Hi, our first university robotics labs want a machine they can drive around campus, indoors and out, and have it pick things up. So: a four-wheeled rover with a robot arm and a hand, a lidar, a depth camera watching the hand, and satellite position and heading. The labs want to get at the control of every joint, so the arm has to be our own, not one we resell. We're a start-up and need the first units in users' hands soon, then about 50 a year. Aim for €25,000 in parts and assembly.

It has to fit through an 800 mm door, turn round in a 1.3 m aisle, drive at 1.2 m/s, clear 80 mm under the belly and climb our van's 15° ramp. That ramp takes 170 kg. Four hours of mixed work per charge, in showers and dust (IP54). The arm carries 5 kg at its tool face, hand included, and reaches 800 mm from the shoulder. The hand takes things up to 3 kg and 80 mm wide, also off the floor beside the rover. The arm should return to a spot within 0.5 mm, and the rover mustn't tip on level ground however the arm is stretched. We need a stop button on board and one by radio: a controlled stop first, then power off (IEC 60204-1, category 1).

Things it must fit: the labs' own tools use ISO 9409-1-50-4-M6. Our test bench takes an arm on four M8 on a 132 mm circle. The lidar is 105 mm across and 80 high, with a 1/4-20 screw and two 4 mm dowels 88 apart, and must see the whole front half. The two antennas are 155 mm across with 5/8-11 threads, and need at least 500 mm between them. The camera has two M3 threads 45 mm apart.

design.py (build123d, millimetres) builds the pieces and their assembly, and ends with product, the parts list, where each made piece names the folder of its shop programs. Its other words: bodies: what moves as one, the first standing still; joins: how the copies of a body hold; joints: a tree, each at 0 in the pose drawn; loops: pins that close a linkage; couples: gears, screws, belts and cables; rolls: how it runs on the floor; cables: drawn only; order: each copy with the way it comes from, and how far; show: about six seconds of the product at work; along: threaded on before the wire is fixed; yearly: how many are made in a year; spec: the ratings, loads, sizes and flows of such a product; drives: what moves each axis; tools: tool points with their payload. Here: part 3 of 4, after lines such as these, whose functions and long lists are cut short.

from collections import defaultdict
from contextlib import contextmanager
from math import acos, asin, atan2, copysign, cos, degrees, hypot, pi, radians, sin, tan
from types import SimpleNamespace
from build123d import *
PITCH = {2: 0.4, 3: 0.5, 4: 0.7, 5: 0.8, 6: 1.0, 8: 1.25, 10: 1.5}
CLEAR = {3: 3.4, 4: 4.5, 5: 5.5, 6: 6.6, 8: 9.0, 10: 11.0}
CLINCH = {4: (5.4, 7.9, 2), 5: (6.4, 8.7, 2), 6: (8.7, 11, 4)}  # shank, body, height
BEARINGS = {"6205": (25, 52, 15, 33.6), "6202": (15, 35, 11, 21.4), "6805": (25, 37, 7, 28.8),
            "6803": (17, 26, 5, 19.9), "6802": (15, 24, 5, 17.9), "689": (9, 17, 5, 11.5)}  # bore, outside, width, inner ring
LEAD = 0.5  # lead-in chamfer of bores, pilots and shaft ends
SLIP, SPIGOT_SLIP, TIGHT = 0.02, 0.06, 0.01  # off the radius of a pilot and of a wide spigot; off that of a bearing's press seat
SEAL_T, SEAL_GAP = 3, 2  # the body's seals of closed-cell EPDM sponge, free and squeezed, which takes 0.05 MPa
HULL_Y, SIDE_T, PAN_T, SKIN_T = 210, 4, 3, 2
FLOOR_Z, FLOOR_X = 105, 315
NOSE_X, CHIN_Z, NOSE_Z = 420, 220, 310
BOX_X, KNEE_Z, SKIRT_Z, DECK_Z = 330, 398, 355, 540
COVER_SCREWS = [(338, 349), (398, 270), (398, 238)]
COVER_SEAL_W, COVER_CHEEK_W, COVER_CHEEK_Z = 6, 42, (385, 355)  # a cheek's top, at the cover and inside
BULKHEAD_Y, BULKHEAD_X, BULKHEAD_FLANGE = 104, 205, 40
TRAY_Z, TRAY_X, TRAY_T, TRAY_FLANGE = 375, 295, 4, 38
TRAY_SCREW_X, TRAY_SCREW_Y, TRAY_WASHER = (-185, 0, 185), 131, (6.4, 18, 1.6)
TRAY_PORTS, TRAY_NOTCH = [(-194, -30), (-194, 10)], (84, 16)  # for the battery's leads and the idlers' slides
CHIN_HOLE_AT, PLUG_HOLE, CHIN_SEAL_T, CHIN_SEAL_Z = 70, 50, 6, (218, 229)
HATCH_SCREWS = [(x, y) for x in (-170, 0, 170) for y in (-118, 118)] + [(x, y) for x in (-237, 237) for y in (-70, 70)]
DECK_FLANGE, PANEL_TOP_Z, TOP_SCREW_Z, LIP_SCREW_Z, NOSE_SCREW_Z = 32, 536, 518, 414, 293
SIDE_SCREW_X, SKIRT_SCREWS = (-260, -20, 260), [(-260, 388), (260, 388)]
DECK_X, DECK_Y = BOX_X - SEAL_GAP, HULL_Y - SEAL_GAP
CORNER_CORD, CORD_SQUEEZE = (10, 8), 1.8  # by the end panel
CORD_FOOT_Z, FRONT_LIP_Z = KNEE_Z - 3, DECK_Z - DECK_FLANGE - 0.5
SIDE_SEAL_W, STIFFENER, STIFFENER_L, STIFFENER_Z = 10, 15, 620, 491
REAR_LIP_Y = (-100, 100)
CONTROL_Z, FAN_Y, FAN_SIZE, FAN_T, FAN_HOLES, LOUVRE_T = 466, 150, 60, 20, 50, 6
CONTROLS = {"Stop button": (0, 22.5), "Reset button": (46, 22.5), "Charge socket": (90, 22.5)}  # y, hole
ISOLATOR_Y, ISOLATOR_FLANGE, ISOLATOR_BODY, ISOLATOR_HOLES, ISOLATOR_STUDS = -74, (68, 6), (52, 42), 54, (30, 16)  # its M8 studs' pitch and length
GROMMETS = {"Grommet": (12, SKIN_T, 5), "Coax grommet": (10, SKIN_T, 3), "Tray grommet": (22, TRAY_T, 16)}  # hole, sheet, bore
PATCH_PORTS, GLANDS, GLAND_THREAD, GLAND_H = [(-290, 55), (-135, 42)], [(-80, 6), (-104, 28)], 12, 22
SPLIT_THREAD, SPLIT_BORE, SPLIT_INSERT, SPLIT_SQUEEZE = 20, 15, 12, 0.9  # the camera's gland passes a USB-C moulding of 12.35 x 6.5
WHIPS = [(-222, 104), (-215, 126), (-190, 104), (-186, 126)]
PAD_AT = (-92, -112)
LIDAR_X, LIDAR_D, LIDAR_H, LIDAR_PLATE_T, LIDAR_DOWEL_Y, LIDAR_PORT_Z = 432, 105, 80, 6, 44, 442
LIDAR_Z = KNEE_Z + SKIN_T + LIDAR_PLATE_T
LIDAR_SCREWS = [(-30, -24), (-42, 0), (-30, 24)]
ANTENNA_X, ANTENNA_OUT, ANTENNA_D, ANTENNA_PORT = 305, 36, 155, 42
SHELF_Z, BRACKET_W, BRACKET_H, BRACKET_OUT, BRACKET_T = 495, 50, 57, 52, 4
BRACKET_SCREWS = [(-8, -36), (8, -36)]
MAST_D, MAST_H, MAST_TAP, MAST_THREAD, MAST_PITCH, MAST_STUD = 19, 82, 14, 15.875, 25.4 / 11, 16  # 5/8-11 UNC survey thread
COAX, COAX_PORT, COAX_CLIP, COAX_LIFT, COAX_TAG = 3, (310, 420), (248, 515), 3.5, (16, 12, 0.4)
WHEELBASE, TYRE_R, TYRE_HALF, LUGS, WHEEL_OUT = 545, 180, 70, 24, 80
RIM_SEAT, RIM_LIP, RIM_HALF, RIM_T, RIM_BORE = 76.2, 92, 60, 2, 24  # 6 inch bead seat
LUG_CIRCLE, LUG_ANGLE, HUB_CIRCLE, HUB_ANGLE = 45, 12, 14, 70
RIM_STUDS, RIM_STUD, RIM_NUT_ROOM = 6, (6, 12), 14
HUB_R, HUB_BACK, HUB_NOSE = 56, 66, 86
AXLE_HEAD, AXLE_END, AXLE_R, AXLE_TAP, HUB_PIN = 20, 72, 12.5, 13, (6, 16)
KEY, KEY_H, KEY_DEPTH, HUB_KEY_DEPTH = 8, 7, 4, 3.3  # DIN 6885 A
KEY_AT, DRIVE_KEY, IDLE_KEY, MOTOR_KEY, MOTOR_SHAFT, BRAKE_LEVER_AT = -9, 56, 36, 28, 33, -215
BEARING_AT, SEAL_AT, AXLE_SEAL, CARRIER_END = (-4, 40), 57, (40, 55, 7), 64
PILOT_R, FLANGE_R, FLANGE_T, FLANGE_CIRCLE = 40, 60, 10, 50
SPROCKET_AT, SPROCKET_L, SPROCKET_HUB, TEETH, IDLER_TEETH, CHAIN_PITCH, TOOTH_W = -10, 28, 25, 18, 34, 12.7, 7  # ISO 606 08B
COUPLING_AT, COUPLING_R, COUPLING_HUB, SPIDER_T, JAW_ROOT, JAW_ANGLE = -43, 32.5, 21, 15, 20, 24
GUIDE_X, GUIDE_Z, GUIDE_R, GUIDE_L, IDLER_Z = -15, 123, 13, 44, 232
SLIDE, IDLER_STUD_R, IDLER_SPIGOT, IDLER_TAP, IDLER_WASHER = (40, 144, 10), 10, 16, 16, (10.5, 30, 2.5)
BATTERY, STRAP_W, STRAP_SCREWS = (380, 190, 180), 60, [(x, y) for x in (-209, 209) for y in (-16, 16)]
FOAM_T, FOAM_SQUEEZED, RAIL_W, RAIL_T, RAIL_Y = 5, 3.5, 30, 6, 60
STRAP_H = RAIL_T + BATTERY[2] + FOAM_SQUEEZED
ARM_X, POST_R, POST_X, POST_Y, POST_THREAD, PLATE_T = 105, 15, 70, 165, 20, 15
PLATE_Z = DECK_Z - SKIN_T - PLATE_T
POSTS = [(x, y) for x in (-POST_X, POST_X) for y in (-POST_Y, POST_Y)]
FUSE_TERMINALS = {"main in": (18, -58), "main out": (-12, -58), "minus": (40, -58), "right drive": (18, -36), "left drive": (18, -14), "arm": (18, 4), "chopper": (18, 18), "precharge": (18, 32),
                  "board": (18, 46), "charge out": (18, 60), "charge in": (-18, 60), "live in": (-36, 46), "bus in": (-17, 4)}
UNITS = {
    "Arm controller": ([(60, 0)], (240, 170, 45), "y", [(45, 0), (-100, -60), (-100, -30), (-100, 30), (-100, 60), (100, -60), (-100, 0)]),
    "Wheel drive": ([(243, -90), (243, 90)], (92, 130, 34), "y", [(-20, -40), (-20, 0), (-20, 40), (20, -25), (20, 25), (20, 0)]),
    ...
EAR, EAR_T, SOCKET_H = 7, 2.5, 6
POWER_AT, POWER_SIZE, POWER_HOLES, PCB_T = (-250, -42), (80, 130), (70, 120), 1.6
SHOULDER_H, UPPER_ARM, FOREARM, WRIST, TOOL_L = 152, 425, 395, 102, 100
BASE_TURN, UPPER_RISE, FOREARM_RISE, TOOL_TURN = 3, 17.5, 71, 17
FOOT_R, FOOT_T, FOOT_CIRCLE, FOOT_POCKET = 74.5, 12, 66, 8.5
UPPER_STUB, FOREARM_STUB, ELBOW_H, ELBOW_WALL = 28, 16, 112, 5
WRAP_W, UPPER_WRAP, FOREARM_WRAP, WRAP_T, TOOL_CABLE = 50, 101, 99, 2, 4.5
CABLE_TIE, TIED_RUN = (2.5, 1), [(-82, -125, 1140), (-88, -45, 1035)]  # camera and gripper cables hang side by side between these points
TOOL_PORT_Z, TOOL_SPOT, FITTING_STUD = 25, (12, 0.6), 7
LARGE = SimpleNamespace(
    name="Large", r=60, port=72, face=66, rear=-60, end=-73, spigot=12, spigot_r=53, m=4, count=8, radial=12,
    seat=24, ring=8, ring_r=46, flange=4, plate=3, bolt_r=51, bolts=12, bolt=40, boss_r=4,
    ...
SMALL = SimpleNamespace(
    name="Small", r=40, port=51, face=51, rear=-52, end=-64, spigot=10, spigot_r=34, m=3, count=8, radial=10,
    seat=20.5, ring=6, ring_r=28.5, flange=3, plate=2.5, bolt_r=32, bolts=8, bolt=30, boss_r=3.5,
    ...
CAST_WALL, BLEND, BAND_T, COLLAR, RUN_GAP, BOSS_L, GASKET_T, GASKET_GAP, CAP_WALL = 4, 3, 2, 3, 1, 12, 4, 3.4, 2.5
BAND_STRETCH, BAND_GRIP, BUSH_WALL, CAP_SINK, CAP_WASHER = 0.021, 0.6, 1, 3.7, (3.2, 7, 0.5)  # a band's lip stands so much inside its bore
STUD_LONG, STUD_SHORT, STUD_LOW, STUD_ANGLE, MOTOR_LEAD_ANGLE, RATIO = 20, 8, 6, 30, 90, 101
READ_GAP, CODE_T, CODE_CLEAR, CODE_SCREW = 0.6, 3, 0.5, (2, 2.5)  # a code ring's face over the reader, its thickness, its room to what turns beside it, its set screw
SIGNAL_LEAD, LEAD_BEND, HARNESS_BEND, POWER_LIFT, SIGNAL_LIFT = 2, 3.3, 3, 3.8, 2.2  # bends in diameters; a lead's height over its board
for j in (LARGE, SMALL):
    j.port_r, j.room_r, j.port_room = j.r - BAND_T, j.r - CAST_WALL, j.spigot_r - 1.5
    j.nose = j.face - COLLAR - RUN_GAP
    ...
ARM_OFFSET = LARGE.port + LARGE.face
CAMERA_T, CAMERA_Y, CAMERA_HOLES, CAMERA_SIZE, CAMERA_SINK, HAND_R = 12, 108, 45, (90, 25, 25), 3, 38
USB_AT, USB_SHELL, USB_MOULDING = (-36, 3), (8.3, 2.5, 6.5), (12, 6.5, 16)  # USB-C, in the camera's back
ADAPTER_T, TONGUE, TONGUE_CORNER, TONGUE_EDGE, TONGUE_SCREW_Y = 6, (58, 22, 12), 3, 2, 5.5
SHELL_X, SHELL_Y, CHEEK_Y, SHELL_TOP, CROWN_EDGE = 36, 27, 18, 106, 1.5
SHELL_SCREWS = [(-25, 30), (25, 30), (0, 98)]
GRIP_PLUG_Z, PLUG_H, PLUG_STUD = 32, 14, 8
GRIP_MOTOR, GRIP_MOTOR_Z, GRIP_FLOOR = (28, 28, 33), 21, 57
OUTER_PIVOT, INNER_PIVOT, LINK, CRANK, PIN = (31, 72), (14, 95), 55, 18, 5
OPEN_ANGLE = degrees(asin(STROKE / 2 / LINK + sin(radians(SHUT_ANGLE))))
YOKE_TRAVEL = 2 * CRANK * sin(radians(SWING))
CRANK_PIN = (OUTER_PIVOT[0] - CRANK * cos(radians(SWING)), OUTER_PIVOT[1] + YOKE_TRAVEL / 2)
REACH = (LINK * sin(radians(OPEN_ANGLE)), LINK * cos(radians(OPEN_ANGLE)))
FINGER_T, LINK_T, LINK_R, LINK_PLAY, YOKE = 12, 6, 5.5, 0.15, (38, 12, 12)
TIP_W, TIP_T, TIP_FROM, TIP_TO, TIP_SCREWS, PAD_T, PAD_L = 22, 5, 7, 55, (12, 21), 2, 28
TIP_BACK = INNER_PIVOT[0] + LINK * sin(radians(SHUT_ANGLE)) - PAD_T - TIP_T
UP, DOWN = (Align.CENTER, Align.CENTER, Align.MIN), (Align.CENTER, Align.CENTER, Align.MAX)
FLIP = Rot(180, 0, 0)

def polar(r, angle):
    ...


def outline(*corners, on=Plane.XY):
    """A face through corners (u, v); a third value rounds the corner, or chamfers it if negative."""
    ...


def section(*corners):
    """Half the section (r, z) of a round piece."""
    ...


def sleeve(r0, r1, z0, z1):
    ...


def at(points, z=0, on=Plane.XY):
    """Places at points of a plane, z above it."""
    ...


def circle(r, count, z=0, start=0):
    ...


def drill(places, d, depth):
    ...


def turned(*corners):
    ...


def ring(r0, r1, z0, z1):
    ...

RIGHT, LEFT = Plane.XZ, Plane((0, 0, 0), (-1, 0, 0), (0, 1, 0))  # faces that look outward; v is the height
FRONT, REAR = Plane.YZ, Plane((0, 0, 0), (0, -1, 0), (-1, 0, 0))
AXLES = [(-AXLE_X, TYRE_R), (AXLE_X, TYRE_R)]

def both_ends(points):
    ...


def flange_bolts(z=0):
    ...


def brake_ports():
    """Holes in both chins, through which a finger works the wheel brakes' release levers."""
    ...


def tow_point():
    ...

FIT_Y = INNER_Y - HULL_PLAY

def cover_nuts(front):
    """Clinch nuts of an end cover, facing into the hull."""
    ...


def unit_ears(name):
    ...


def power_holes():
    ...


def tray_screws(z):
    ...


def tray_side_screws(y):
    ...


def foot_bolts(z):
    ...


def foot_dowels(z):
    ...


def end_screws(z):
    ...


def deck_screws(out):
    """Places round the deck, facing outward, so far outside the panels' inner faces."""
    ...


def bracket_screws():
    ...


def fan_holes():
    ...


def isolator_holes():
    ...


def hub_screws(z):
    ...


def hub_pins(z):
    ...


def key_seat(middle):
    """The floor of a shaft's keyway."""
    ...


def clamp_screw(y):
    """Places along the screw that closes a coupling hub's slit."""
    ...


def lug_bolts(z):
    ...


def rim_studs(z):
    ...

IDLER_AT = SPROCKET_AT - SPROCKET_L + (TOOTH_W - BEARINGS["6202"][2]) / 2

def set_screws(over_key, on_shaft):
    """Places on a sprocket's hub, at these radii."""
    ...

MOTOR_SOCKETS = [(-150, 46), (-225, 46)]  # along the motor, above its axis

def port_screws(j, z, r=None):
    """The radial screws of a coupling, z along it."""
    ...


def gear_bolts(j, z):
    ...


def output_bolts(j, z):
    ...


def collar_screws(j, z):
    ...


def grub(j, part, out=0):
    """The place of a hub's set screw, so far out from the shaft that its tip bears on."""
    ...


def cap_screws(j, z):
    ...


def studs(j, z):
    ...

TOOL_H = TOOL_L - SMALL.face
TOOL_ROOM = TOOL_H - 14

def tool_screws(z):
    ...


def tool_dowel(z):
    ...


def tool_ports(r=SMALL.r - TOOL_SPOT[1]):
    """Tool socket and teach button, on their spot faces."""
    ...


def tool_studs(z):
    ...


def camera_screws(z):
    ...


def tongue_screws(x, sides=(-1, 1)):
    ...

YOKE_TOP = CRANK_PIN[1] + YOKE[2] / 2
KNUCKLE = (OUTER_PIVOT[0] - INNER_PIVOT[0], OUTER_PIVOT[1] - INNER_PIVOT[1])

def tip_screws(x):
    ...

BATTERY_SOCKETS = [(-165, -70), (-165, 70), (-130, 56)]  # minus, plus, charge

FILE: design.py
def make_blanking_plug():
    r = PLUG_HOLE / 2
    return turned((0, 0), (r - 2.5, 0), (r - 2.5, -PAN_T - 2.5), (r - 0.5, -PAN_T - 2.5), (r + 1.2, -PAN_T), (r, -PAN_T), (r, 0), (r + 3, 0), (r + 3, 2, 1.5), (0, 2))


def make_tow_eye():
    """DIN 580, M8."""
    with BuildPart() as eye:
        revolve(section((0, -13), (4, -13, -0.6), (4, 0), (10, 0), (10, 3), (6, 6), (0, 6)), Axis.Z)
        with Locations(Pos(0, 0, 18.5) * Rot(0, 90, 0)):
            Torus(14, 4)
    return eye.part


def make_control(head_r, head_h, neck_r):
    """A 22 mm panel device: the panel's face is z = 0."""
    return turned((0, -42), (10, -42), (10, -14), (11, -14), (11, 0), (15, 0), (15, 4), (neck_r, 4), (neck_r, head_h - 9), (head_r, head_h - 9), (head_r, head_h, 3), (0, head_h))


def make_isolator():
    """The panel's face is z = 0; its studs stand one above the other, with a rib between their lugs."""
    (size, t), (d, depth), (pitch, length) = ISOLATOR_FLANGE, ISOLATOR_BODY, ISOLATOR_STUDS
    with BuildPart() as switch:
        with BuildSketch():
            RectangleRounded(size, size, 6)
        extrude(amount=t)
        revolve(section((0, -depth), (d / 2, -depth, 2), (d / 2, t + 8, 2), (0, t + 8)), Axis.Z)
        with BuildSketch():
            SlotOverall(d - 6, 14)
        extrude(amount=t + 24)
        with Locations((0, 0, -depth)):
            Box(d - 8, 2, length, align=DOWN)
            with Locations((0, -pitch / 2), (0, pitch / 2)):
                Cylinder(4, length, align=DOWN)
                Cylinder(8, length / 2, align=DOWN)
        drill(at(isolator_holes(), t), CLEAR[4], t)
    return switch.part


def make_panel_nut():
    with BuildPart() as nut:
        hexagon(27, 0, 6)
        drill(at([(0, 0)], 6), 22, 6)
    return nut.part


def make_gland(thread, across, cap, bore):
    with BuildPart() as gland:
        r = thread / 2
        revolve(section((0, -8), (r, -8), (r, 5.5), (cap / 2, 5.5), (cap / 2, 16), (r, GLAND_H), (0, GLAND_H)), Axis.Z)
        hexagon(across, 0, 3.5)
        drill(at([(0, 0)], GLAND_H), bore, GLAND_H + 8)
    return gland.part


def make_gland_insert():
    """Slit, so that it goes round the lead once the plug has passed the gland. Drawn free; the gland's cap squeezes it by 15%."""
    with BuildPart() as insert:
        revolve(sleeve(TOOL_CABLE / 2, SPLIT_BORE / 2 + SPLIT_SQUEEZE, GLAND_H - SPLIT_INSERT, GLAND_H - 1), Axis.Z, 359)
    return insert.part


def make_grommet(name):
    d, t, bore = GROMMETS[name]
    r, hole = bore / 2, d / 2
    return turned((r, 2, 0.8), (hole + 2.5, 2, 1.5), (hole + 2.5, 0), (hole, 0), (hole, -t), (hole + 1.2, -t), (hole - 0.5, -t - 2.5), (r, -t - 2.5))


def make_m8_fitting(h):
    """Socket or button with a fine M8 thread."""
    return turned((0, -FITTING_STUD), (4, -FITTING_STUD), (4, 0), (5.5, 0), (5.5, h, -LEAD), (0, h))


def make_angle_plug():
    with BuildPart() as plug:
        revolve(section((0, -PLUG_STUD), (4, -PLUG_STUD), (4, 0), (6, 0), (6, PLUG_H + 5, 2), (0, PLUG_H + 5)), Axis.Z)
        with Locations(Pos(0, 0, PLUG_H) * Rot(90, 0, 0)):
            Cylinder(4.2, 20, align=UP)
    return plug.part


def ball_row(kind, gap):
    """The row of balls, drawn as a ridge on the inner ring."""
    _, _, w, land = BEARINGS[kind]
    return [(land / 2 + 5 * gap, 0), (land / 2 + 5 * gap, 0.3 * w - gap), (land / 2 + 0.5 + gap, 0.3 * w - gap), (land / 2 + 0.5 + gap, 0.7 * w + gap), (land / 2 + 5 * gap, 0.7 * w + gap), (land / 2 + 5 * gap, w)]


def make_inner_ring(kind):
    bore, _, w, _ = BEARINGS[kind]
    return turned((bore / 2, 0, -0.3), *ball_row(kind, 0), (bore / 2, w, -0.3))


def make_outer_ring(kind):
    _, outer, w, _ = BEARINGS[kind]
    return turned((outer / 2, 0, -0.3), (outer / 2, w, -0.3), *ball_row(kind, 0.04)[::-1])

def make_shaft_seal(bore, outer, w):
    """Its open side, which faces the grease, lies on z = 0."""
    r, rim, h = bore / 2, outer / 2 + 0.05, (outer - bore) / 2
    return turned((r - 0.1, 0.7 * w), (r + 0.25 * h, 0.15 * w), (r + 0.4 * h, 0.7 * w), (r + 0.75 * h, 0.7 * w), (r + 0.75 * h, 0), (rim, 0), (rim, w), (r + 0.5, w))


def make_circlip(groove, outer, t):
    with BuildPart() as clip:
        revolve(sleeve(groove / 2, outer / 2, 0, t), Axis.Z, 330)
    return clip.part


def make_spring_pin():
    """Drawn as it sits, a little into its holes."""
    r, length = HUB_PIN[0] / 2 + 0.03, HUB_PIN[1]
    with BuildPart() as pin:
        revolve(section((r - 1.2, 0), (r, 0, -LEAD), (r, length, -LEAD), (r - 1.2, length)), Axis.Z, 350)
    return pin.part


def hexagon(across, z0, z1, mode=Mode.ADD):
    extrude(outline(*[polar(across / 2 / cos(pi / 6), 60 * k) for k in range(6)], on=Plane.XY.offset(z0)), z1 - z0, mode=mode)


def make_screw(kind, m, length):
    """Socket screws: ISO 4762 cap, ISO 7380 button, ISO 4026 set, ISO 10642 countersunk."""
    r, tip = m / 2, [(0, -length), (m / 2, -length, -min(0.12 * m, 0.6))]
    cap, button = {3: 2.75, 4: 3.5, 5: 4.25, 6: 5, 6.35: 4.75, 8: 6.5}.get(m), {3: 2.85, 4: 3.8, 5: 4.75, 6: 5.25, 8: 7, 10: 8.75}.get(m)
    with BuildPart() as screw:
        if kind == "Cap":
            revolve(section(*tip, (r, 0), (cap, 0), (cap, m, -m / 10), (0, m)), Axis.Z)
            hexagon(0.8 * m, 0.45 * m, m, Mode.SUBTRACT)
        elif kind == "Button":
            revolve(section(*tip, (r, 0), (button, 0), (button, 0.1 * m), (0.55 * button, 0.55 * m, 0.4 * m), (0, 0.55 * m)), Axis.Z)
            hexagon(0.6 * m, 0.2 * m, m, Mode.SUBTRACT)
        elif kind == "Set":
            revolve(section(*tip, (r, 0), (0, 0)), Axis.Z)
            hexagon(0.5 * m, -0.5 * m, 0, Mode.SUBTRACT)
        else:
            revolve(section(*tip, (r, -0.62 * m), (1.12 * m, 0), (0, 0)), Axis.Z)
            hexagon(0.6 * m, -0.4 * m, 0, Mode.SUBTRACT)
    return screw.part


def make_wheel_bolt():
    with BuildPart() as bolt:
        revolve(section((0, -16), (4, -16, -0.6), (4, 0), (9, 0), (9, 1.2), (6, 2.6), (0, 2.6)), Axis.Z)
        hexagon(13, 1, 8)
    return bolt.part


def make_nut(m, lock=True):
    across, h, top = {4: (7, 3.2, 5), 6: (10, 5.2, 7), 8: (13, 6.8, 9.2), 12: (18, 6, 6), 20: (26, 6, 6)}[m]
    with BuildPart() as nut:
        hexagon(across, 0, h)
        if lock:
            revolve(section((0, h), (0.47 * across, h), (0.4 * across, top), (0, top)), Axis.Z)
        drill(at([(0, 0)], top), m, top)
    return nut.part


def make_washer(bore, outer, t):
    return ring(bore / 2, outer / 2, 0, t)


def make_clinch_nut(m):
    shank, body, h = CLINCH[m]
    return turned((m / 2, -0.9), (shank / 2, -0.9), (shank / 2, 0), (body / 2, 0), (body / 2, h), (m / 2, h))


def make_rim_stud():
    d, length = RIM_STUD
    return turned((0, 0), (d / 2, 0), (d / 2, length, -0.6), (0, length))


def standoff_thread(length):
    return min(6, length - 1.5)


def make_standoff(length, stud):
    with BuildPart() as standoff:
        hexagon(5, 0, length)
        Cylinder(1.5, stud, align=DOWN)
        drill(at([(0, 0)], length), 3, standoff_thread(length))
    return standoff.part


def make_dowel(d, length):
    return turned((0, 0), (d / 2, 0, -0.4), (d / 2, length, -0.4), (0, length))


def make_wave_washer(j):
    """Drawn at its fitted height, as a plain ring."""
    return ring(j.bearing_r - 2.5, j.bearing_r - 0.2, 0, j.washer_h)


# ---------------------------------------------------------------- where each copy stands, in the order in which it goes in

PLACES, BODIES, JOINS, ORDER, CABLES = defaultdict(list), defaultdict(list), [], [], []
JOINTS, COUPLES, LOOPS, DRIVES, SCREWS = [], [], [], [], {}
bench = [ORDER]
X, Y, Z = Vector(1, 0, 0), Vector(0, 1, 0), Vector(0, 0, 1)
HERE, TURN = Location(), Rot(0, 0, 180)


def xyz(v):
    return [round(c, 4) for c in v]


def spot(place, *point):
    return (place * Pos(*point)).position


def way(place, *direction):
    return spot(place, *(direction or (0, 0, 1))) - place.position


def stand(piece, place, body="chassis"):
    PLACES[piece].append(place)
    BODIES[body].append(f"{piece}-{len(PLACES[piece])}")
    return BODIES[body][-1]


def step(copies, toward, travel):
    bench[-1].append({"put": list(copies), "from": xyz(toward), "travel": travel})
    return copies


def put(piece, place, toward=None, travel=30, body="chassis", join=None):
    """One copy, which comes along its own z unless toward is given. join: (other copy, kind)."""
    (copy,) = step([stand(piece, place, body)], toward or way(place), travel)
    if join:
        JOINS.append([copy, *join])
    return copy


def put_all(piece, places, travel, body="chassis", join=None):
    """Copies that come along their own z; those that come the same way share a step."""
    sets = defaultdict(list)
    for place in places:
        sets[tuple(xyz(way(place)))].append(stand(piece, place, body))
    copies = [copy for toward, some in sets.items() for copy in step(some, toward, travel)]
    JOINS.extend([copy, *join] for copy in copies if join)
    return copies


def wind(piece, place, how, body="chassis", join=None):
    copy = stand(piece, place, body)
    bench[-1].append({"put": [copy], "in_place": how})
    if join:
        JOINS.append([copy, *join])
    return copy


def screw(kind, m, length, places, body="chassis", on=HERE, sunk=0):
    piece = f"{kind} screw M{m}x{length}"
    SCREWS[piece] = {"bought": f"{dict(Cap='ISO4762', Button='ISO7380', Set='ISO4026', Sunk='ISO10642')[kind]} M{m}x{length}", "finish": "blackened steel" if kind == "Set" or kind == "Cap" and m != 6 else "stainless steel"}
    return put_all(piece, [on * p for p in places], length + sunk + 2, body)


def clinch(m, places, sheet):
    put_all(f"Clinch nut M{m}", places, 6, join=(sheet, "press"))


def bolt_through(length, holes, head, nut, on):
    """M4 screws with their heads at one height, and lock nuts at the other."""
    screw("Button", 4, length, at(holes, head), on=on)
    put_all("Lock nut M4", [on * p * FLIP for p in at(holes, nut)], 10)


def bearing(kind, place, toward, travel, shaft, housing, bodies):
    inner, outer = step([stand(f"Bearing {kind} inner ring", place, bodies[0]), stand(f"Bearing {kind} outer ring", place, bodies[1])], toward, travel)
    JOINS.extend([ring, seat, "press"] for ring, seat in ((inner, shaft), (outer, housing)) if seat)
    return inner, outer


@contextmanager
def aside(name, toward, travel):
    """What is put within is built on the bench, and then fitted as one."""
    bench.append([])
    yield
    ORDER.append({"group": name, "steps": bench.pop()})
    step([f"@{name}"], toward, travel)


def hinge(name, on, moves, place, turn=None, **more):
    JOINTS.append({"name": name, "type": "hinge", "on": on, "moves": moves, "at": xyz(place.position), "axis": xyz(way(place)), **({"range": list(turn)} if turn else {}), **more})


# Screws go in with medium threadlocker, unless they have a lock nut. The hull's plates are tabbed together and MIG welded from inside, and then the seats of each motor and its axle are bored in line
SIDES = {"right": HERE, "left": TURN}
pan = put("Belly pan", HERE)
clinch(6, at(HATCH_SCREWS, FLOOR_Z + PAN_T), pan)
walls = {side: put("Side plate", turn * RIGHT.offset(HULL_Y).location, join=(pan, "weld")) for side, turn in SIDES.items()}
for side, turn in SIDES.items():
    with aside(f"{side} bulkhead", Z, 300):
        inner_wall = put("Bulkhead", turn, join=(pan, "weld"))
        clinch(6, [turn * p * FLIP for p in at([(x, -TRAY_SCREW_Y) for x in TRAY_SCREW_X], TRAY_Z - TRAY_T - SIDE_T)], inner_wall)
    JOINS.append([inner_wall, walls[side], "weld"])
put("Tow eye", tow_point(), travel=15)
put("Lock nut M8", tow_point() * Pos(0, 0, -PAN_T) * FLIP, travel=12)
put_all("Blanking plug", brake_ports(), 8)

# Each motor turns the axle before it; the left side is the right one turned about
motors, motor_places, clamps, tyres = {}, {}, {}, {}
WHEELS = {"right": ("front right wheel", "rear right wheel"), "left": ("rear left wheel", "front left wheel")}
for side, turn in SIDES.items():
    wheel, motor_places[side] = WHEELS[side][0], turn * at(AXLES[1:], BULKHEAD_Y, RIGHT)[0]
    flange = motor_places[side]
    motors[side] = [stand("Wheel motor", flange), stand("Wheel motor shaft", flange, wheel)]
    bench[-1].append({"put": motors[side], "path": [xyz(way(flange) * -MOTOR_SHAFT - way(flange)), [0, 0, 300]]})
    screw("Cap", 8, 16, flange_bolts(SIDE_T), on=flange)
    far = flange * Pos(0, 0, HULL_Y - BULKHEAD_Y + COUPLING_AT)
    near = far * Pos(0, 0, -2 * COUPLING_HUB - SPIDER_T)
    with aside(f"{side} coupling", way(flange), 30):
        put("Coupling hub", near, body=wheel, join=(motors[side][1], "clamp"))
        put("Coupling spider", near * Pos(0, 0, COUPLING_HUB), body=wheel)
        clamps[side] = put("Coupling hub", far * FLIP, way(flange), body=wheel)
        for hub in (near, far * FLIP):
            screw("Cap", 8, 25, clamp_screw(9), wheel, hub)

for side, turn in SIDES.items():
    sprockets, wall = [], turn * RIGHT.offset(HULL_Y).location
    for wheel, centre, key in zip(WHEELS[side], AXLES[::-1], (DRIVE_KEY, IDLE_KEY)):
        hub_at = wall * Pos(*centre)
        out, along = way(hub_at), lambda z: hub_at * Pos(0, 0, z)
        with aside(f"{wheel} axle", out, 80):
            carrier = put("Axle housing", hub_at)
            shaft = "Drive axle" if key == DRIVE_KEY else "Idle axle"
            seat = f"{shaft}-{len(PLACES[shaft]) + 1}"
            bearing("6205", along(BEARING_AT[1]), out, 26, seat, carrier, (wheel, "chassis"))
            put("Shaft seal", along(SEAL_AT), travel=9, join=(carrier, "press"))
            put(shaft, hub_at, travel=140, body=wheel)
            bearing("6205", along(BEARING_AT[0]), -out, 85, seat, carrier, (wheel, "chassis"))
            put("Circlip 25", along(BEARING_AT[0] - 1.2), -out, 70, wheel, (seat, "snap"))
            put(f"Key {KEY}x{KEY_H}x{key}", hub_at * key_seat(KEY_AT - key / 2).location, travel=7, body=wheel)
            sprockets.append(put("Sprocket", along(SPROCKET_AT - SPROCKET_L), -out, 65, wheel))
            screw("Set", 6, 10, set_screws(AXLE_R - KEY_DEPTH + KEY_H + 10, AXLE_R - SLIP + 10), wheel, along(SPROCKET_AT - SPROCKET_L))
        if key == DRIVE_KEY:
            JOINS.append([clamps[side], seat, "clamp"])
        screw("Cap", 8, 25, flange_bolts(FLANGE_T), on=hub_at)
        put_all("Lock nut M8", [hub_at * p * FLIP for p in flange_bolts(-SIDE_T)], 13)
        pins = put_all("Spring pin", [hub_at * p for p in hub_pins(AXLE_END - HUB_PIN[1] / 2)], 10, wheel, (seat, "press"))
        hub = put("Hub", hub_at, travel=12, body=wheel)
        JOINS.extend([pin, hub, "press"] for pin in pins)
        screw("Cap", 6, 22, hub_screws(HUB_NOSE), wheel, hub_at)
        screw("Button", 8, 25, [Pos(0, 0, HUB_NOSE)], wheel, hub_at)
        hinge(wheel, "chassis", wheel, Plane(hub_at.position, z_dir=Y).location)
        tyres[wheel] = hub_at
    inner, out = -SIDE_T - GUIDE_L, way(wall)
    guide, stud_at = wall * Pos(GUIDE_X, GUIDE_Z), wall * Pos(GUIDE_X, IDLER_Z)
    put("Chain guide", guide * Pos(0, 0, inner), Z, 300)
    screw("Button", 6, 60, [guide])
    for piece, z in (("Washer M6", inner), ("Lock nut M6", inner - 1.6)):
        bench[-1].append({"put": [stand(piece, guide * Pos(0, 0, z) * FLIP)], "path": [xyz(out * -13), [40, 0, 0], xyz(out * 8), [0, 0, 300]]})
    with aside(f"{side} idler", Z, 250):
        slide = put("Idler slide", stud_at * Pos(0, 0, -SIDE_T))
        stud = put("Idler stud", stud_at, -out, 12, join=(slide, "press"))
        race = stud_at * Pos(0, 0, IDLER_AT)
        _, idler = step([stand("Idler race", race), stand("Idler", race, f"{side} idler")], -out, 16)
        put("Circlip 15", race * Pos(0, 0, -1), -out, 5, join=(stud, "snap"))
    put("Idler washer", stud_at, travel=5)
    screw("Button", 10, 20, [Pos(0, 0, IDLER_WASHER[2])], on=stud_at)
    hinge(f"{side} idler", "chassis", f"{side} idler", Plane(race.position, z_dir=Y).location)
    chain = wind("Chain", wall * Pos(0, 0, SPROCKET_AT - SPROCKET_L), "threaded")
    for follower, wheel in ((WHEELS[side][1], sprockets[1]), (f"{side} idler", idler)):
        COUPLES.append({"follows": follower, "drive": WHEELS[side][0], "between": [wheel, sprockets[0]], "belt": chain})
    DRIVES.append({"joint": WHEELS[side][0], "by": motors[side], "rated": 90, "peak": 220, "speed": 450, "brake": True})

# The battery is charged in place. For service the rover is driven onto ramps, and a jack lowers the battery on its hatch
battery = Pos(0, 0, FLOOR_Z - SEAL_GAP)
with aside("battery", -Z, 200):
    hatch = put("Battery hatch", battery)
    put("Hatch seal", battery, join=(hatch, "glue"))
    put_all("Hatch spacer", [battery * p for p in at(HATCH_SCREWS)], 5, join=(hatch, "glue"))
    put_all("Battery rail", [battery * Pos(0, s * RAIL_Y) for s in (-1, 1)], 5, join=(hatch, "glue"))
    put("Battery", battery * Pos(0, 0, RAIL_T))
    with aside("strap", Z, 200):
        strap = put("Battery strap", battery)
        clinch(5, [battery * p for p in at(STRAP_SCREWS, SKIN_T)], strap)
        put("Battery pad", battery * Pos(0, 0, STRAP_H), -Z, 200, join=(strap, "glue"))
    screw("Button", 5, 8, [p * FLIP for p in at(STRAP_SCREWS, -PAN_T)], on=battery)
screw("Button", 6, 16, [p * FLIP for p in at(HATCH_SCREWS, -PAN_T)], on=battery)

# The hull's width is measured at each side screw of tray and covers, and shims to suit are stuck on there
with aside("tray", Z, 70):
    tray = put("Tray", HERE)
    clinch(5, [p * FLIP for p in tray_side_screws(FIT_Y - TRAY_T)], tray)
    put_all("Shim pack", tray_side_screws(FIT_Y), 5, join=(tray, "glue"))
    put_all("Pedestal post", [Pos(ARM_X + x, y, TRAY_Z) for x, y in POSTS], 10)
    screw("Cap", 8, 20, [Pos(ARM_X + x, y, TRAY_Z - TRAY_T) * FLIP for x, y in POSTS])
    put_all("Tray grommet", at(TRAY_PORTS, TRAY_Z), 8)
put_all("Tray washer", tray_screws(TRAY_Z), 5)
screw("Button", 6, 16, tray_screws(TRAY_Z + TRAY_WASHER[2]))
screw("Button", 5, 16, tray_side_screws(HULL_Y))
for name, (points, *_) in UNITS.items():
    put_all(name, at(points, TRAY_Z), 20)
screw("Button", 4, 6, at([(x + u, y + v) for name in UNITS for x, y in UNITS[name][0] for u, v in unit_ears(name)], TRAY_Z + EAR_T))
power = Pos(*POWER_AT, TRAY_Z + STUD_SHORT)
put_all("Short standoff", [power * p for p in at(power_holes(), -STUD_SHORT)], 8)
put("Power board", power)
screw("Cap", 3, 6, at(power_holes(), PCB_T), on=power)

ARM_BASE = Pos(ARM_X, 0, DECK_Z)
plate = put("Arm plate", Pos(ARM_X, 0, PLATE_Z))
screw("Sunk", 8, 30, at(POSTS, PLATE_T - 0.3), on=Pos(ARM_X, 0, PLATE_Z))
put_all("Dowel 6x16", [ARM_BASE * p for p in foot_dowels(-9)], 10, join=(plate, "press"))

for name, turn in (("Front cover", HERE), ("Rear cover", TURN)):
    with aside(name.lower(), way(turn, 1, 0, 0), 130):
        cover = put(name, turn)
        cheeks = [put("Cover cheek", turn * RIGHT.offset(y).location, way(turn, -1, 0, 0), join=(cover, "weld")) for y in (FIT_Y, SKIN_T - FIT_Y)]
        sides, ends = ([turn * p for p in places] for places in cover_nuts(turn is HERE))
        clinch(4, ends, cover)
        for k, (cheek, y) in enumerate(zip(cheeks, (HULL_Y, COVER_SEAL_W - HULL_Y))):
            clinch(5, sides[k::2], cheek)
            put_all("Shim pack", [p * Pos(0, 0, -SKIN_T) * FLIP for p in sides[k::2]], 8, join=(cheek, "glue"))
            put("Cover seal", turn * RIGHT.offset(y).location, way(turn, -1, 0, 0), 5, join=(cover, "glue"))
        put("Chin seal", turn * FRONT.offset(NOSE_X - SKIN_T).location, way(turn, -1, 0, 0), 10, join=(cover, "glue"))
screw("Button", 5, 12, [p for side in (RIGHT, LEFT) for p in at(both_ends(COVER_SCREWS), HULL_Y, side)])

with aside("deck", Z, 45):
    deck = put("Deck", HERE)
    clinch(4, [p * FLIP for p in deck_screws(-SEAL_GAP - SKIN_T)], deck)
    put("Side seal", RIGHT.offset(DECK_Y).location, travel=5, join=(deck, "glue"))
    put("Side seal", RIGHT.offset(-DECK_Y - SEAL_T).location, Y, 5, join=(deck, "glue"))
    put_all("End seal", [face.offset(DECK_X).location for face in (FRONT, REAR)], 5, join=(deck, "glue"))
    put_all("Panel spacer", deck_screws(-SEAL_GAP), 5, join=(deck, "glue"))
    put_all("Grommet", at(PATCH_PORTS, DECK_Z), 8)
    for name, place in zip(("Split gland", "Gland"), at(GLANDS, DECK_Z)):
        put(name, place, travel=10)
        put(f"{name} nut", place * Pos(0, 0, -SKIN_T) * FLIP, travel=8)
    put("Gland insert", Pos(*GLANDS[0], DECK_Z), travel=15, join=("Split gland-1", "press"))
    put_all("Whip antenna", at(WHIPS, DECK_Z), 12)
    put_all("Nut M6", [p * FLIP for p in at(WHIPS, DECK_Z - SKIN_T)], 9)

# The side and rear panels come off by their own screws, and open the way to everything on the tray
right_face, rear_face = RIGHT.offset(HULL_Y + SKIN_T), REAR.offset(BOX_X + SKIN_T)
for side, s, face in (("Right", -1, right_face), ("Left", 1, LEFT.offset(HULL_Y + SKIN_T))):
    with aside(f"{side.lower()} panel", Y * s, 20):
        panel = put(f"{side} panel", face.location)
        for x, y in both_ends([(BOX_X + CORD_SQUEEZE - CORNER_CORD[0] / 2, s * (HULL_Y - CORNER_CORD[1] / 2))]):
            put("Corner cord", Pos(x, y, CORD_FOOT_Z), Y * -s, 10, join=(panel, "glue"))
        put("Panel stiffener", SIDES[side.lower()] * Pos(0, -HULL_Y, STIFFENER_Z), Y * -s, 10, join=(panel, "glue"))
        if side == "Right":
            clinch(4, [p * FLIP for p in at(bracket_screws(), -SKIN_T, face)], panel)
            put_all("Coax grommet", at(both_ends([COAX_PORT]), on=face), 8)
            put_all("Coax clip", at([COAX_CLIP], on=face), 5, join=(panel, "glue"))
screw("Button", 4, 8, [p for side in (RIGHT, LEFT) for p in at(SKIRT_SCREWS, HULL_Y + SKIN_T, side)])

with aside("rear panel", -X, 60):
    put("Rear panel", rear_face.location)
    for s in (-1, 1):  # one draws in, the other blows out
        (vent,) = at([(s * FAN_Y, CONTROL_Z)], on=rear_face)
        put("Fan", vent * Pos(0, 0, -SKIN_T), X)
        put("Louvre", vent)
        bolt_through(35, fan_holes(), LOUVRE_T, -SKIN_T - FAN_T, vent)
    (isolator,) = at([(-ISOLATOR_Y, CONTROL_Z)], on=rear_face)
    put("Isolator", isolator, travel=60)
    bolt_through(16, isolator_holes(), ISOLATOR_FLANGE[1], -SKIN_T, isolator)
    for name, (y, _) in CONTROLS.items():
        control = at([(-y, CONTROL_Z)], on=rear_face)[0]
        put(name, control, travel=45)
        put("Panel nut", control * Pos(0, 0, -SKIN_T) * FLIP, travel=42)
screw("Button", 4, 8, at([(y, LIP_SCREW_Z) for y in REAR_LIP_Y], on=rear_face))

put("Left nose panel", HERE, X)
put("Right nose panel", HERE, X)
lidar = Pos(LIDAR_X, 0, LIDAR_Z)
with aside("lidar mount", X, 30):
    clinch(4, [lidar * p * FLIP for p in at(LIDAR_SCREWS, KNEE_Z - LIDAR_Z)], put("Lidar bracket", HERE))
    put("Grommet", at([(0, LIDAR_PORT_Z)], BOX_X + SKIN_T, FRONT)[0], travel=8)
    disc = put("Lidar plate", lidar * Pos(0, 0, -LIDAR_PLATE_T))
    screw("Sunk", 4, 10, at(LIDAR_SCREWS, -0.2), on=lidar)
    put_all("Dowel 4x10", [lidar * p for p in circle(LIDAR_DOWEL_Y, 2, -LIDAR_PLATE_T + 0.5, 90)], 8, join=(disc, "press"))
screw("Button", 4, 10, deck_screws(SKIN_T) + at(end_screws(NOSE_SCREW_Z), NOSE_X + SKIN_T, FRONT))
step([stand("Lidar", lidar), stand("Lidar window", lidar)], Z, 20)
put("Lidar screw", lidar * Pos(0, 0, -LIDAR_PLATE_T) * FLIP, travel=15)

antennas = []
for s in (-1, 1):
    shelf = Pos(s * ANTENNA_X, -HULL_Y - SKIN_T, SHELF_Z) * Rot(0, 0, -90)
    mast = shelf * Pos(ANTENNA_OUT, 0, 0)
    antennas.append(mast * Pos(0, 0, MAST_H) * Rot(0, 0, -90 * s))
    put("Antenna bracket", shelf, -Y)
    screw("Button", 4, 10, at(BRACKET_SCREWS, BRACKET_T, FRONT), on=shelf)
    put("Antenna post", mast)
    screw("Button", 6, 12, [Pos(0, 0, -BRACKET_T) * FLIP], on=mast)
    step([stand("Antenna", antennas[-1]), stand("Antenna radome", antennas[-1])], Z, 25)

# Each wheel is bolted together round its limp tube, and then pumped up; the rim's nuts lie in the hub's holes
for wheel, hub_at in tyres.items():
    middle, inward = hub_at * Pos(0, 0, WHEEL_OUT), -way(hub_at)
    with aside(f"{wheel} rim", way(hub_at), 80):
        half = put("Outer rim half", middle, body=wheel)
        JOINS.extend([stud, half, "press"] for stud in step([stand("Rim stud", middle * p * FLIP, wheel) for p in rim_studs(RIM_T)], way(hub_at), 14))
        tyre = put("Tyre", middle, inward, 80, wheel, (half, "press"))
        wind("Inner tube", middle, "threaded", wheel)
        put("Rim half", middle * Rot(0, 0, 2 * LUG_ANGLE) * FLIP, inward, 80, wheel, (tyre, "press"))
        put_all("Lock nut M6", [middle * p * FLIP for p in rim_studs(-RIM_T)], 10, wheel)
    put_all("Wheel bolt", [middle * p for p in lug_bolts(RIM_T)], 18, wheel)
    tyres[wheel] = tyre

SHOULDER = ARM_BASE * Pos(0, 0, SHOULDER_H) * Rot(0, 0, BASE_TURN)
upper, fore = Vector(-cos(radians(UPPER_RISE)), 0, sin(radians(UPPER_RISE))), Vector(cos(radians(FOREARM_RISE)), 0, sin(radians(FOREARM_RISE)))
tool = Vector(*polar(1, TOOL_TURN))


def frame(origin, x, z):
    return SHOULDER * Plane(origin, x, z).location


o2 = Y * -ARM_OFFSET
o3 = o2 + upper * UPPER_ARM
o4 = o3 - o2 + fore * FOREARM
o5 = o4 - Y * WRIST
o6 = o5 + Z * WRIST
UPPER, FORE = frame(o2, Y, upper), frame(o3 - o2, Y, fore)
TOOL = frame(o6 + tool * SMALL.face, Z.cross(tool), tool)
HAND = TOOL * Pos(0, 0, TOOL_H + CAMERA_T)
upright, elbow_bent, wrist_bent, wrist_turn = UPPER_RISE - 90, 180 - UPPER_RISE - FOREARM_RISE, FOREARM_RISE - 90, 90 + TOOL_TURN
# These are the arm's full ranges; within them its controller also keeps it off the rover and off itself
AXES = {
    "base": (LARGE, frame((0, 0, 0), -Y, -Z), ARM_BASE * Pos(0, 0, SHOULDER_H) * FLIP, "shoulder link", "chassis", -1, (BASE_TURN, 175)),
    "shoulder": (LARGE, frame(o2, upper, Y), frame(o2, Z, Y), "upper arm", "shoulder link", 1, (upright, 175)),
    "elbow": (LARGE, frame(o3, -upper, Y), frame(o3, fore, Y), "upper arm", "forearm", 1, (elbow_bent, 160)),
    "wrist 1": (SMALL, frame(o4, -fore, -Y), frame(o4, Z, -Y), "forearm", "wrist link 1", -1, (wrist_bent, 175)),
    "wrist 2": (SMALL, frame(o5, Y, Z), frame(o5, tool, Z), "wrist link 1", "wrist link 2", 1, (wrist_turn, 175)),
    "wrist 3": (SMALL, frame(o6, -Z, tool), frame(o6, Z.cross(tool), tool), "wrist link 2", "hand", 1, (0, 175)),
}


def module(name, toward):
    """Builds a joint on the bench, with flange sealant on both faces of its reducer, and fits it; gives its housing and its output flange."""
    j, case, output, fixed, driven, sense, (pose, half) = AXES[name]
    size, rotor, out, along = j.name, f"{name} rotor", way(case), lambda z: case * Pos(0, 0, z)
    with aside(f"{name} joint", toward, 30):
        cup = put(f"{size} motor sleeve", case, body=fixed)
        put(f"{size} lead bush", case * circle(j.lead_r, 1, 0, MOTOR_LEAD_ANGLE)[0], -out, 12, fixed, (cup, "glue"))
        stator = put(f"{size} stator", case, travel=50, body=fixed, join=(cup, "glue"))
        with aside(rotor, out, 80):
            shaft = put(f"{size} rotor shaft", case, body=rotor)
            magnets = put(f"{size} magnet ring", case, travel=70, body=rotor, join=(shaft, "glue"))
            bearing(j.bearing, along(j.floor - j.bearing_w), -out, 35, shaft, None, (rotor, fixed))
            bearing(j.bearing, along(j.front_bearing), out, 40, shaft, None, (rotor, fixed))
        put(f"{size} wave washer", along(j.front_bearing + j.bearing_w), travel=35, body=fixed)
        cover = put(f"{size} bearing plate", case, travel=40, body=fixed)
        put(f"{size} rotor seal", along(j.seal_face) * FLIP, out, 25, fixed, (cover, "press"))
        # A wave generator enters its flexspline from the toothed end only, so the reducer goes on whole, pressed by its cam while the shaft's tail stands on the anvil
        wave, flex, spline = step([stand(f"{size} wave generator", case, rotor), stand(f"{size} flexspline", case, fixed), stand(f"{size} circular spline", output, driven)], out, 40)
        JOINS.append([wave, shaft, "press"])
        put(f"{size} tube seal", along(j.wave_face) * FLIP, out, 12, rotor, (wave, "press"))
        step([stand(f"{size} brake", case, fixed), stand(f"{size} brake disc", case, rotor)], -out, 30)
        put(f"{size} cable tube", output, travel=130, body=driven)
        for part, place, body in (("rotor code ring", case, rotor), ("output code ring", output, driven)):
            put(f"{size} {part}", place, -out, 40, body)
            screw("Set", *CODE_SCREW, grub(j, part, CODE_SCREW[1]), body, place, j.code_r - j.code_seat)
        put_all("Long standoff", [case * p for p in studs(j, j.back - j.ear_t)], 10, fixed)
        put(f"{size} encoder reader", case, -out, 30, fixed)
        with aside(f"{name} tail", -out, 20):
            tail = put(f"{size} tail plate", case, body=fixed)
            bearing(j.tail_bearing, along(j.tube_end), out, 8, None, tail, (driven, fixed))
        put_all("Low standoff", [case * p for p in studs(j, j.board + STUD_LOW)], 10, fixed)
        housing = put(f"{size} housing", case, -out, 130, fixed)
        screw("Cap", j.m, j.bolt, gear_bolts(j, j.gear_back + j.gear_ring), fixed, case)
        flange = put(f"{size} output flange", output, travel=15, body=driven)
        screw("Cap", j.m, j.out_bolt, output_bolts(j, j.flange_face - j.m - 0.3), driven, output)
        screw("Cap", 3, 8, collar_screws(j, j.dish), driven, output)
        put(f"{size} driver board", along(j.board) * FLIP, travel=20, body=fixed)
        screw("Cap", 3, 5, studs(j, j.board - PCB_T), fixed, case)
    inboard, outboard = (driven, fixed) if name in ("base", "shoulder") else (fixed, driven)
    axis = Plane(spot(case, 0, 0, j.gear_back + j.gear_ring / 2), z_dir=out * sense).location
    hinge(name, inboard, outboard, axis, (-half - pose, half - pose))
    hinge(rotor, fixed, rotor, axis)
    COUPLES.append({"follows": rotor, "drive": name, "ratio": RATIO if outboard == driven else -RATIO, "between": [wave, spline if outboard == driven else flex], "unit": True})
    DRIVES.append({"joint": name, "by": [stator, magnets], "rated": j.rated, "peak": j.peak, "speed": 180, "brake": True})
    return housing, flange


def couple(j, face, body, over):
    """Screws a spigot into the port that lies beyond this face, and stretches the band over the screws."""
    screw("Sunk", j.m, j.radial, port_screws(j, j.spigot / 2), body, face)
    wind(f"{j.name} band", face, "opened", body, (over, "press"))


def output_face(name):
    return AXES[name][2] * Pos(0, 0, AXES[name][0].face)


foot = put("Foot", ARM_BASE)  # bedded in sealant
screw("Cap", 8, 30, foot_bolts(FOOT_T), on=ARM_BASE)
housing, _ = module("base", Z)
couple(LARGE, output_face("base"), "chassis", foot)
inboard, (housing, _) = housing, module("shoulder", -way(AXES["shoulder"][1]))
couple(LARGE, output_face("shoulder"), "shoulder link", inboard)

# Tubes and their ends are TIG welded and ground flush; both ends of a link are then finished and drilled in one clamping, and it is painted
ends = [UPPER * Pos(0, 0, LARGE.port), UPPER * Pos(0, 0, UPPER_ARM - LARGE.port) * FLIP]
with aside("upper arm", way(UPPER), 30):
    upper_tube = put("Upper arm tube", UPPER * Pos(0, 0, LARGE.port + UPPER_STUB), body="upper arm")
    for end in ends:
        put("Upper arm end", end, -way(end), body="upper arm", join=(upper_tube, "weld"))
couple(LARGE, ends[0] * FLIP, "upper arm", housing)
housing, _ = module("elbow", way(UPPER))
couple(LARGE, ends[1] * FLIP, "upper arm", housing)

end = FORE * Pos(0, 0, FOREARM - SMALL.port) * FLIP
with aside("forearm", way(AXES["elbow"][1]), 30):
    elbow = put("Elbow", FORE, body="forearm")
    fore_tube = put("Forearm tube", FORE * Pos(0, 0, ELBOW_H), body="forearm", join=(elbow, "weld"))
    put("Forearm end", end, -way(end), body="forearm", join=(fore_tube, "weld"))
couple(LARGE, output_face("elbow"), "forearm", elbow)
housing, _ = module("wrist 1", way(FORE))
couple(SMALL, end * FLIP, "forearm", housing)
for inboard, name in (("wrist 1", "wrist 2"), ("wrist 2", "wrist 3")):
    housing, _ = module(name, way(AXES[inboard][1]))
    couple(SMALL, output_face(inboard), AXES[name][3], housing)
TOOL_BOARD_Z = TOOL_ROOM - STUD_LOW
with aside("tool flange", way(TOOL), 30):
    flange = put("Tool flange", TOOL, body="hand")
    put_all("Low standoff", [TOOL * p for p in tool_studs(TOOL_ROOM)], 45, "hand")
    put("Tool board", TOOL * Pos(0, 0, TOOL_BOARD_Z) * FLIP, travel=32, body="hand")
    screw("Cap", 3, 5, tool_studs(TOOL_BOARD_Z - PCB_T), "hand", TOOL)
    for name, port in zip(("Tool socket", "Teach button"), tool_ports()):
        put(name, TOOL * port, travel=9, body="hand")
couple(SMALL, TOOL, "hand", flange)

# The harness is threaded as the arm grows. When all its plugs are home, the joints are closed
for j, case, _, fixed, *_ in AXES.values():
    put(f"{j.name} gasket", case * Pos(0, 0, j.rear - (GASKET_T + GASKET_GAP) / 2), -way(case), 10, fixed)
    put(f"{j.name} cap", case, -way(case), 20, fixed)
    put_all("Sealing washer", [case * p for p in cap_screws(j, j.end + CAP_SINK)], 6, fixed)
    screw("Cap", 3, 16, cap_screws(j, j.end + CAP_SINK - CAP_WASHER[2]), fixed, case, CAP_SINK)

bracket = HAND * Pos(0, 0, -CAMERA_T)
mount = put("Camera bracket", bracket, body="hand")
put_all("Dowel 6x20", [bracket * p for p in tool_dowel(-5.5)], 20, "hand", (mount, "press"))
put("Adapter", HAND, body="hand")
screw("Cap", 6, 25, tool_screws(ADAPTER_T), "hand", HAND)
camera, usb = put("Camera", HAND * Pos(0, CAMERA_Y, 0), body="hand"), HAND * Pos(0, CAMERA_Y, 0) * Pos(*USB_AT)
screw("Cap", 3, 12, camera_screws(CAMERA_SINK), "hand", bracket)
put("Camera plug", usb, -way(usb), 10, "hand", (camera, "press"))

# The gripper is stacked up in its lower shell. FLAT: y along the tool, z upward
FLAT = HAND * Plane((0, 0, 0), (-1, 0, 0), (0, 1, 0)).location
OVER, upward = Rot(0, 180, 0), way(FLAT)

with aside("gripper", way(HAND), 30):
    put("Lower shell", FLAT * OVER, body="hand")
    hands, links = {"left": FLAT * OVER, "right": FLAT}, defaultdict(list)
    pivots = {"outer": OUTER_PIVOT, "inner": INNER_PIVOT}

    def link_plate(side, kind, level):
        z = (FINGER_T / 2 + LINK_PLAY + LINK_T / 2) * level * (1 if side == "right" else -1)
        return put(f"{kind.title()} link", hands[side] * Pos(*pivots[kind], z - LINK_T / 2) * Rot(0, 0, -OPEN_ANGLE), upward, 40, f"{side} {kind} link")

    for side, hand in hands.items():
        for kind, (x, y) in pivots.items():
            body, plate = f"{side} {kind} link", link_plate(side, kind, -1)
            pins = [(36, (x, y)), (24, (x + REACH[0], y + REACH[1]))] + [(24, CRANK_PIN)] * (kind == "outer")
            links[side, kind] = [put(f"Dowel 5x{length}", hand * Pos(*point, -length / 2), upward, 40, body, (plate, "press")) for length, point in pins]
    with aside("grip drive", upward, 40):
        drive = HAND * Pos(0, 0, GRIP_MOTOR_Z)
        grip_motor = step([stand("Grip motor", drive, "hand"), stand("Grip screw", drive, "grip screw")], way(HAND), 10)
        yoke = put("Yoke", FLAT * Pos(0, CRANK_PIN[1], 0), way(HAND), 20, "yoke")
        put("Tip bush", HAND * Pos(0, 0, YOKE_TOP), travel=6, body="hand")
    for side, hand in hands.items():
        body, knuckle = f"{side} finger", hand * Pos(INNER_PIVOT[0] + REACH[0], INNER_PIVOT[1] + REACH[1], 0)
        jaw = knuckle * Plane((-TIP_BACK, 0, 0), (0, 0, 1), (-1, 0, 0)).location
        with aside(body, upward, 40):
            put("Finger", knuckle, body=body)
            tip = put("Finger tip", jaw, body=body)
            screw("Sunk", 3, 10, tip_screws(-TIP_BACK - TIP_T + 0.1), body, knuckle)
            put("Finger pad", jaw * Pos(0, 0, TIP_T), body=body, join=(tip, "glue"))
        for kind in pivots:
            plate = link_plate(side, kind, 1)
            JOINS.extend([pin, plate, "press"] for pin in links[side, kind])
            hinge(f"{side} {kind} link", "hand", f"{side} {kind} link", hand * Pos(*pivots[kind]))
        hinge(body, f"{side} outer link", body, knuckle * Pos(*KNUCKLE))
        LOOPS.append({"between": [body, f"{side} inner link"], "at": xyz(knuckle.position), "axis": xyz(upward)})
        LOOPS.append({"between": ["yoke", f"{side} outer link"], "type": "slot", "at": xyz(spot(hand, *CRANK_PIN)), "axis": xyz(upward), "along": xyz(way(hand, 1, 0, 0))})
    put("Upper shell", FLAT, body="hand")
    screw("Cap", 4, 20, at(SHELL_SCREWS, CHEEK_Y - 6), "hand", FLAT)
    grip_plug = FLAT * OVER * Pos(0, GRIP_PLUG_Z, SHELL_Y)
    put("Angle plug", grip_plug, travel=14, body="hand")
screw("Button", 4, 16, tongue_screws(SHELL_X), "hand", HAND)
JOINTS.append({"name": "grip", "type": "slide", "on": "hand", "moves": "yoke", "at": xyz(spot(HAND, 0, 0, CRANK_PIN[1])), "axis": xyz(-way(HAND)), "range": [0, round(YOKE_TRAVEL, 2)]})
hinge("grip screw", "hand", "grip screw", drive)
COUPLES.append({"follows": "grip screw", "drive": "grip", "ratio": 360 / PITCH[6], "between": [grip_motor[1], yoke]})
DRIVES.append({"joint": "grip", "by": grip_motor, "rated": 320, "peak": 1100, "speed": 25, "brake": True})

WRAPS = {"forearm": FORE * Pos(0, 0, FOREARM_WRAP) * Rot(0, 0, -80), "upper arm": UPPER * Pos(0, 0, UPPER_WRAP) * Rot(0, 0, 25)}
wind("Forearm wrap", WRAPS["forearm"], "wound", "forearm", (fore_tube, "tie"))
wind("Upper arm wrap", WRAPS["upper arm"], "wound", "upper arm", (upper_tube, "tie"))
tied_top, tied_foot = map(Vector, TIED_RUN)
tied = Plane((tied_top + tied_foot) / 2, Y.cross(tied_top - tied_foot), tied_top - tied_foot).location
wind("Cable tie", tied, "tied", "forearm")
wind("Coax tag", antennas[0] * Pos(ANTENNA_PORT, 0, -8) * Rot(0, 0, 210), "wound")
put("Game pad", Pos(*PAD_AT, DECK_Z), travel=10, join=("Deck-1", "rests"))

# ---------------------------------------------------------------- cables

POWER_PLUGS = {"in": (-22, -46), "bus": (22, -50), "24 V feed": (27, -26), "19 V feed": (27, -4), "12 V feed": (27, 18),
               "coil": (-28, -22), "safety": (-28, -4), "radio": (-28, 14), "right fan": (-28, 42), "left fan": (-6, 52)}


def cable(d, *corners, finish="black rubber", bend=None):
    """A cable through corners (body, point), each rounded as far as the straights allow."""
    bodies, points = [c[0] for c in corners], [Vector(c[1]) for c in corners]
    ways = [(b - a).normalized() for a, b in zip(points, points[1:])]
    slopes = [0, *(tan(radians(a.get_angle(b)) / 2) for a, b in zip(ways, ways[1:])), 0]
    room = [(b - a).length / max(p + q, 1e-6) for a, b, p, q in zip(points, points[1:], slopes, slopes[1:])]
    through = [(bodies[0], points[0], ways[0])]
    for k in range(1, len(points) - 1):
        leg = min(bend or LEAD_BEND * d, room[k - 1], room[k]) * slopes[k]
        through += [(bodies[k], points[k] - ways[k - 1] * leg, ways[k - 1]), (bodies[k], points[k] + ways[k] * leg, ways[k])]
    through.append((bodies[-1], points[-1], ways[-1]))
    through = [t for t, after in zip(through, through[1:] + [None]) if not after or (t[1] - after[1]).length > 0.8]
    CABLES.append({"d": d, "finish": finish, "through": [[body, xyz(point), xyz(toward)] for body, point, toward in through]})


def on(body, place, *points):
    return [(body, spot(place, *p)) for p in points]


def socket(name, k, copy=0):
    points, size, _, sockets = UNITS[name]
    return Vector(points[copy][0] + sockets[k][0], points[copy][1] + sockets[k][1], TRAY_Z + size[2] + SOCKET_H)


def plug(name):
    return spot(power, *POWER_PLUGS[name], PCB_T)


def rise(point, z):
    return [point, Vector(point.X, point.Y, z)]


def lead(d, *points, **more):
    cable(d, *[("chassis", p) for p in points], **more)


def over(d, a, b, z, *by, **more):
    """Up from one socket, across at height z by way of points (x, y), and down into another."""
    lead(d, *rise(a, z), *[(x, y, z) for x, y in by], *rise(b, z)[::-1], **more)


def behind(y, x):
    """From a terminal on the back of a panel device, out to x."""
    return [(42 - BOX_X - SKIN_T, y, CONTROL_Z), (x, y, CONTROL_Z)]


RED = "#c8281e rubber"
minus, plus, charge = (spot(battery, x, y, RAIL_T + BATTERY[2] + SOCKET_H) for x, y in BATTERY_SOCKETS)
stop_y, reset_y, charge_y = (y for y, _ in CONTROLS.values())
lower_stud, upper_stud = (spot(isolator, 0, s * ISOLATOR_STUDS[0] / 2, -ISOLATOR_BODY[1] - ISOLATOR_STUDS[1]) for s in (-1, 1))
FUSES = {name: socket("Fuse block", k) for k, name in enumerate(FUSE_TERMINALS)}
SAFETY = {name: socket("Safety relay", k) for k, name in enumerate(("supply", "button", "reset", "mirror", "radio", "computer", "arm", "brakes in", "right drive", "left drive"))}
CONTACTOR = {name: socket("Contactor", k) for k, name in enumerate(("coil", "mirror", "live", "in", "out", "ready"))}
minus_port, (port_x, port_y) = TRAY_PORTS
MAIN_CORE = 8  # 16 mm2


def slack(terminal, x, y, z):
    """From its plug on the battery, in a loop at height z that lets the battery down through the belly, to a port in the tray."""
    back = terminal.Y - copysign(58, terminal.Y)
    return [*rise(terminal, z), (-20, terminal.Y, z), (-20, back, z), (-130, back, z), (x, y, z)]


lead(MAIN_CORE, *slack(plus, port_x - 3.5, port_y, 322), (port_x - 3.5, port_y, 434), *rise(FUSES["main in"], 434)[::-1], finish=RED)
lead(MAIN_CORE, *slack(minus, *minus_port, 322), (*minus_port, 480), *rise(FUSES["minus"], 480)[::-1])
lead(6, *slack(charge, port_x + 4.2, port_y, 338), (port_x + 4.2, port_y, 426), (-192, 160, 426), *rise(FUSES["charge out"], 426)[::-1])
lead(6, *rise(FUSES["charge in"], CONTROL_Z), (FUSES["charge in"].X - 8, 140, CONTROL_Z), *behind(charge_y, FUSES["charge in"].X - 8)[::-1])
lead(MAIN_CORE, *rise(FUSES["main out"], lower_stud.Z), lower_stud + X * 30, lower_stud, finish=RED)
lead(MAIN_CORE, upper_stud, upper_stud + X * 30, *rise(CONTACTOR["in"], upper_stud.Z)[::-1], finish=RED)
over(MAIN_CORE, CONTACTOR["live"], FUSES["live in"], 491, finish=RED)
over(MAIN_CORE, CONTACTOR["out"], FUSES["bus in"], 491, finish=RED)
lead(3, *rise(CONTACTOR["coil"], 456), (-284, -150, 456), (-284, -105, 412), *rise(plug("coil"), 412)[::-1])
over(5, FUSES["board"], plug("in"), 424, (-272, 135))
over(4, FUSES["precharge"], plug("bus"), 420, (-242, 125), (-242, -60))
over(10, FUSES["right drive"], socket("Wheel drive", 0, 0), 488, (-150, -30), (-20, -58))
over(10, FUSES["left drive"], socket("Wheel drive", 0, 1), 474, (-20, 90))
over(8, FUSES["arm"], socket("Arm controller", 1), 450)
over(7, FUSES["chopper"], socket("Brake chopper", 0), 466)
over(4, plug("safety"), SAFETY["supply"], 444, (-200, -50))
lead(4, *behind(stop_y, -262), (-180, -70, CONTROL_Z), *rise(SAFETY["button"], CONTROL_Z)[::-1])
lead(3, *behind(reset_y, -262), (-180, -55, 456), *rise(SAFETY["reset"], 456)[::-1])
over(3, CONTACTOR["mirror"], SAFETY["mirror"], 476)
over(3, plug("radio"), socket("Radio stop", 1), 440, (-232, -58), (-150, -68))
over(4, socket("Radio stop", 2), SAFETY["radio"], 444)
over(3, SAFETY["computer"], socket("Computer", 6), 450)
over(5, SAFETY["arm"], socket("Arm controller", 2), 460)  # with the gripper's supply
for k, (volts, by) in enumerate((("24 V", [(-190, -60), (-60, -60), (-30, -135), (70, -140)]), ("19 V", [(-205, -10), (-145, -2), (20, 138)]), ("12 V", []))):
    over(4, plug(f"{volts} feed"), socket("Converter", 0, k), 434 + 4 * k, *by)
over(3, socket("Converter", 1, 0), SAFETY["brakes in"], 440)
over(4, socket("Converter", 2, 0), socket("Arm controller", 5), 446, (145, -125))
over(3, CONTACTOR["ready"], socket("Arm controller", 6), 471, (-175, -80))
for k, side in enumerate(SIDES):
    over(3, socket("Converter", 3 + k, 0), socket("Wheel drive", 5, k), 430 + 6 * k)
    over(5, SAFETY[f"{side} drive"], socket("Wheel drive", 2, k), 456 + 9 * k)
over(4, socket("Converter", 1, 1), socket("Computer", 0), 452, (110, 100))
over(3, socket("Converter", 1, 2), socket("Router", 3), 430)
over(3, socket("Converter", 2, 2), socket("Satellite receiver", 3), 434)
for name, s in (("right fan", -1), ("left fan", 1)):
    y = s * (FAN_Y - FAN_SIZE / 2 + 0.8)
    lead(2, (20 - BOX_X, y, CONTROL_Z - 12), (-297, y, CONTROL_Z - 12), (-292, s * 85, 440), *rise(plug(name), 426)[::-1])
for k in (0, 1):
    over(4, socket("Computer", 1 + k), socket("Wheel drive", 1, k), 512 + 6 * k)
over(4, socket("Computer", 3), socket("Router", 4), 462)
over(3, socket("Computer", 4), socket("Satellite receiver", 2), 460)
for (x, y), end in zip(WHIPS, [socket("Radio stop", 0), *(socket("Router", k) for k in range(3))]):
    lead(2, (x, y, DECK_Z - 9), (x, y, 495), *rise(end, 424 if end.Y > 0 else 495)[::-1])
for copy, (side, gap) in enumerate((("right", [(311, 46), (311, 100)]), ("left", [(-304, -30), (-304, -108)]))):
    for k, ((z, y), d, (gap_x, gap_y)) in enumerate(zip(MOTOR_SOCKETS, (11, 5), gap)):
        end, high = spot(motor_places[side], 0, y, z), 470 + 38 * copy - 9 * k * copy
        lead(d, *rise(socket("Wheel drive", 3 + k, copy), high), *[(-90, -15 - 15 * k, high)] * copy, (gap_x, gap_y, high), (gap_x, gap_y, 325), *rise(end, 270)[::-1])
lidar_back = LIDAR_X - LIDAR_D / 2
lead(5, (lidar_back, 0, LIDAR_Z + 9), (lidar_back - 15, 0, LIDAR_Z + 9), (BOX_X + 18, 0, LIDAR_PORT_Z), (295, 0, LIDAR_PORT_Z), (200, 20, 460), *rise(socket("Router", 5), 460)[::-1])
(ox, oy), (ix, iy) = PATCH_PORTS
lead(5, *rise(socket("Router", 6), 458), (-215, 64, 458), (ox, oy, 458), (ox, oy, DECK_Z), (ox, oy, 556), (-200, 48, 598), (ix, iy, 594), (ix, iy, 442), *rise(socket("Arm controller", 3), 442)[::-1], finish=RED, bend=45)
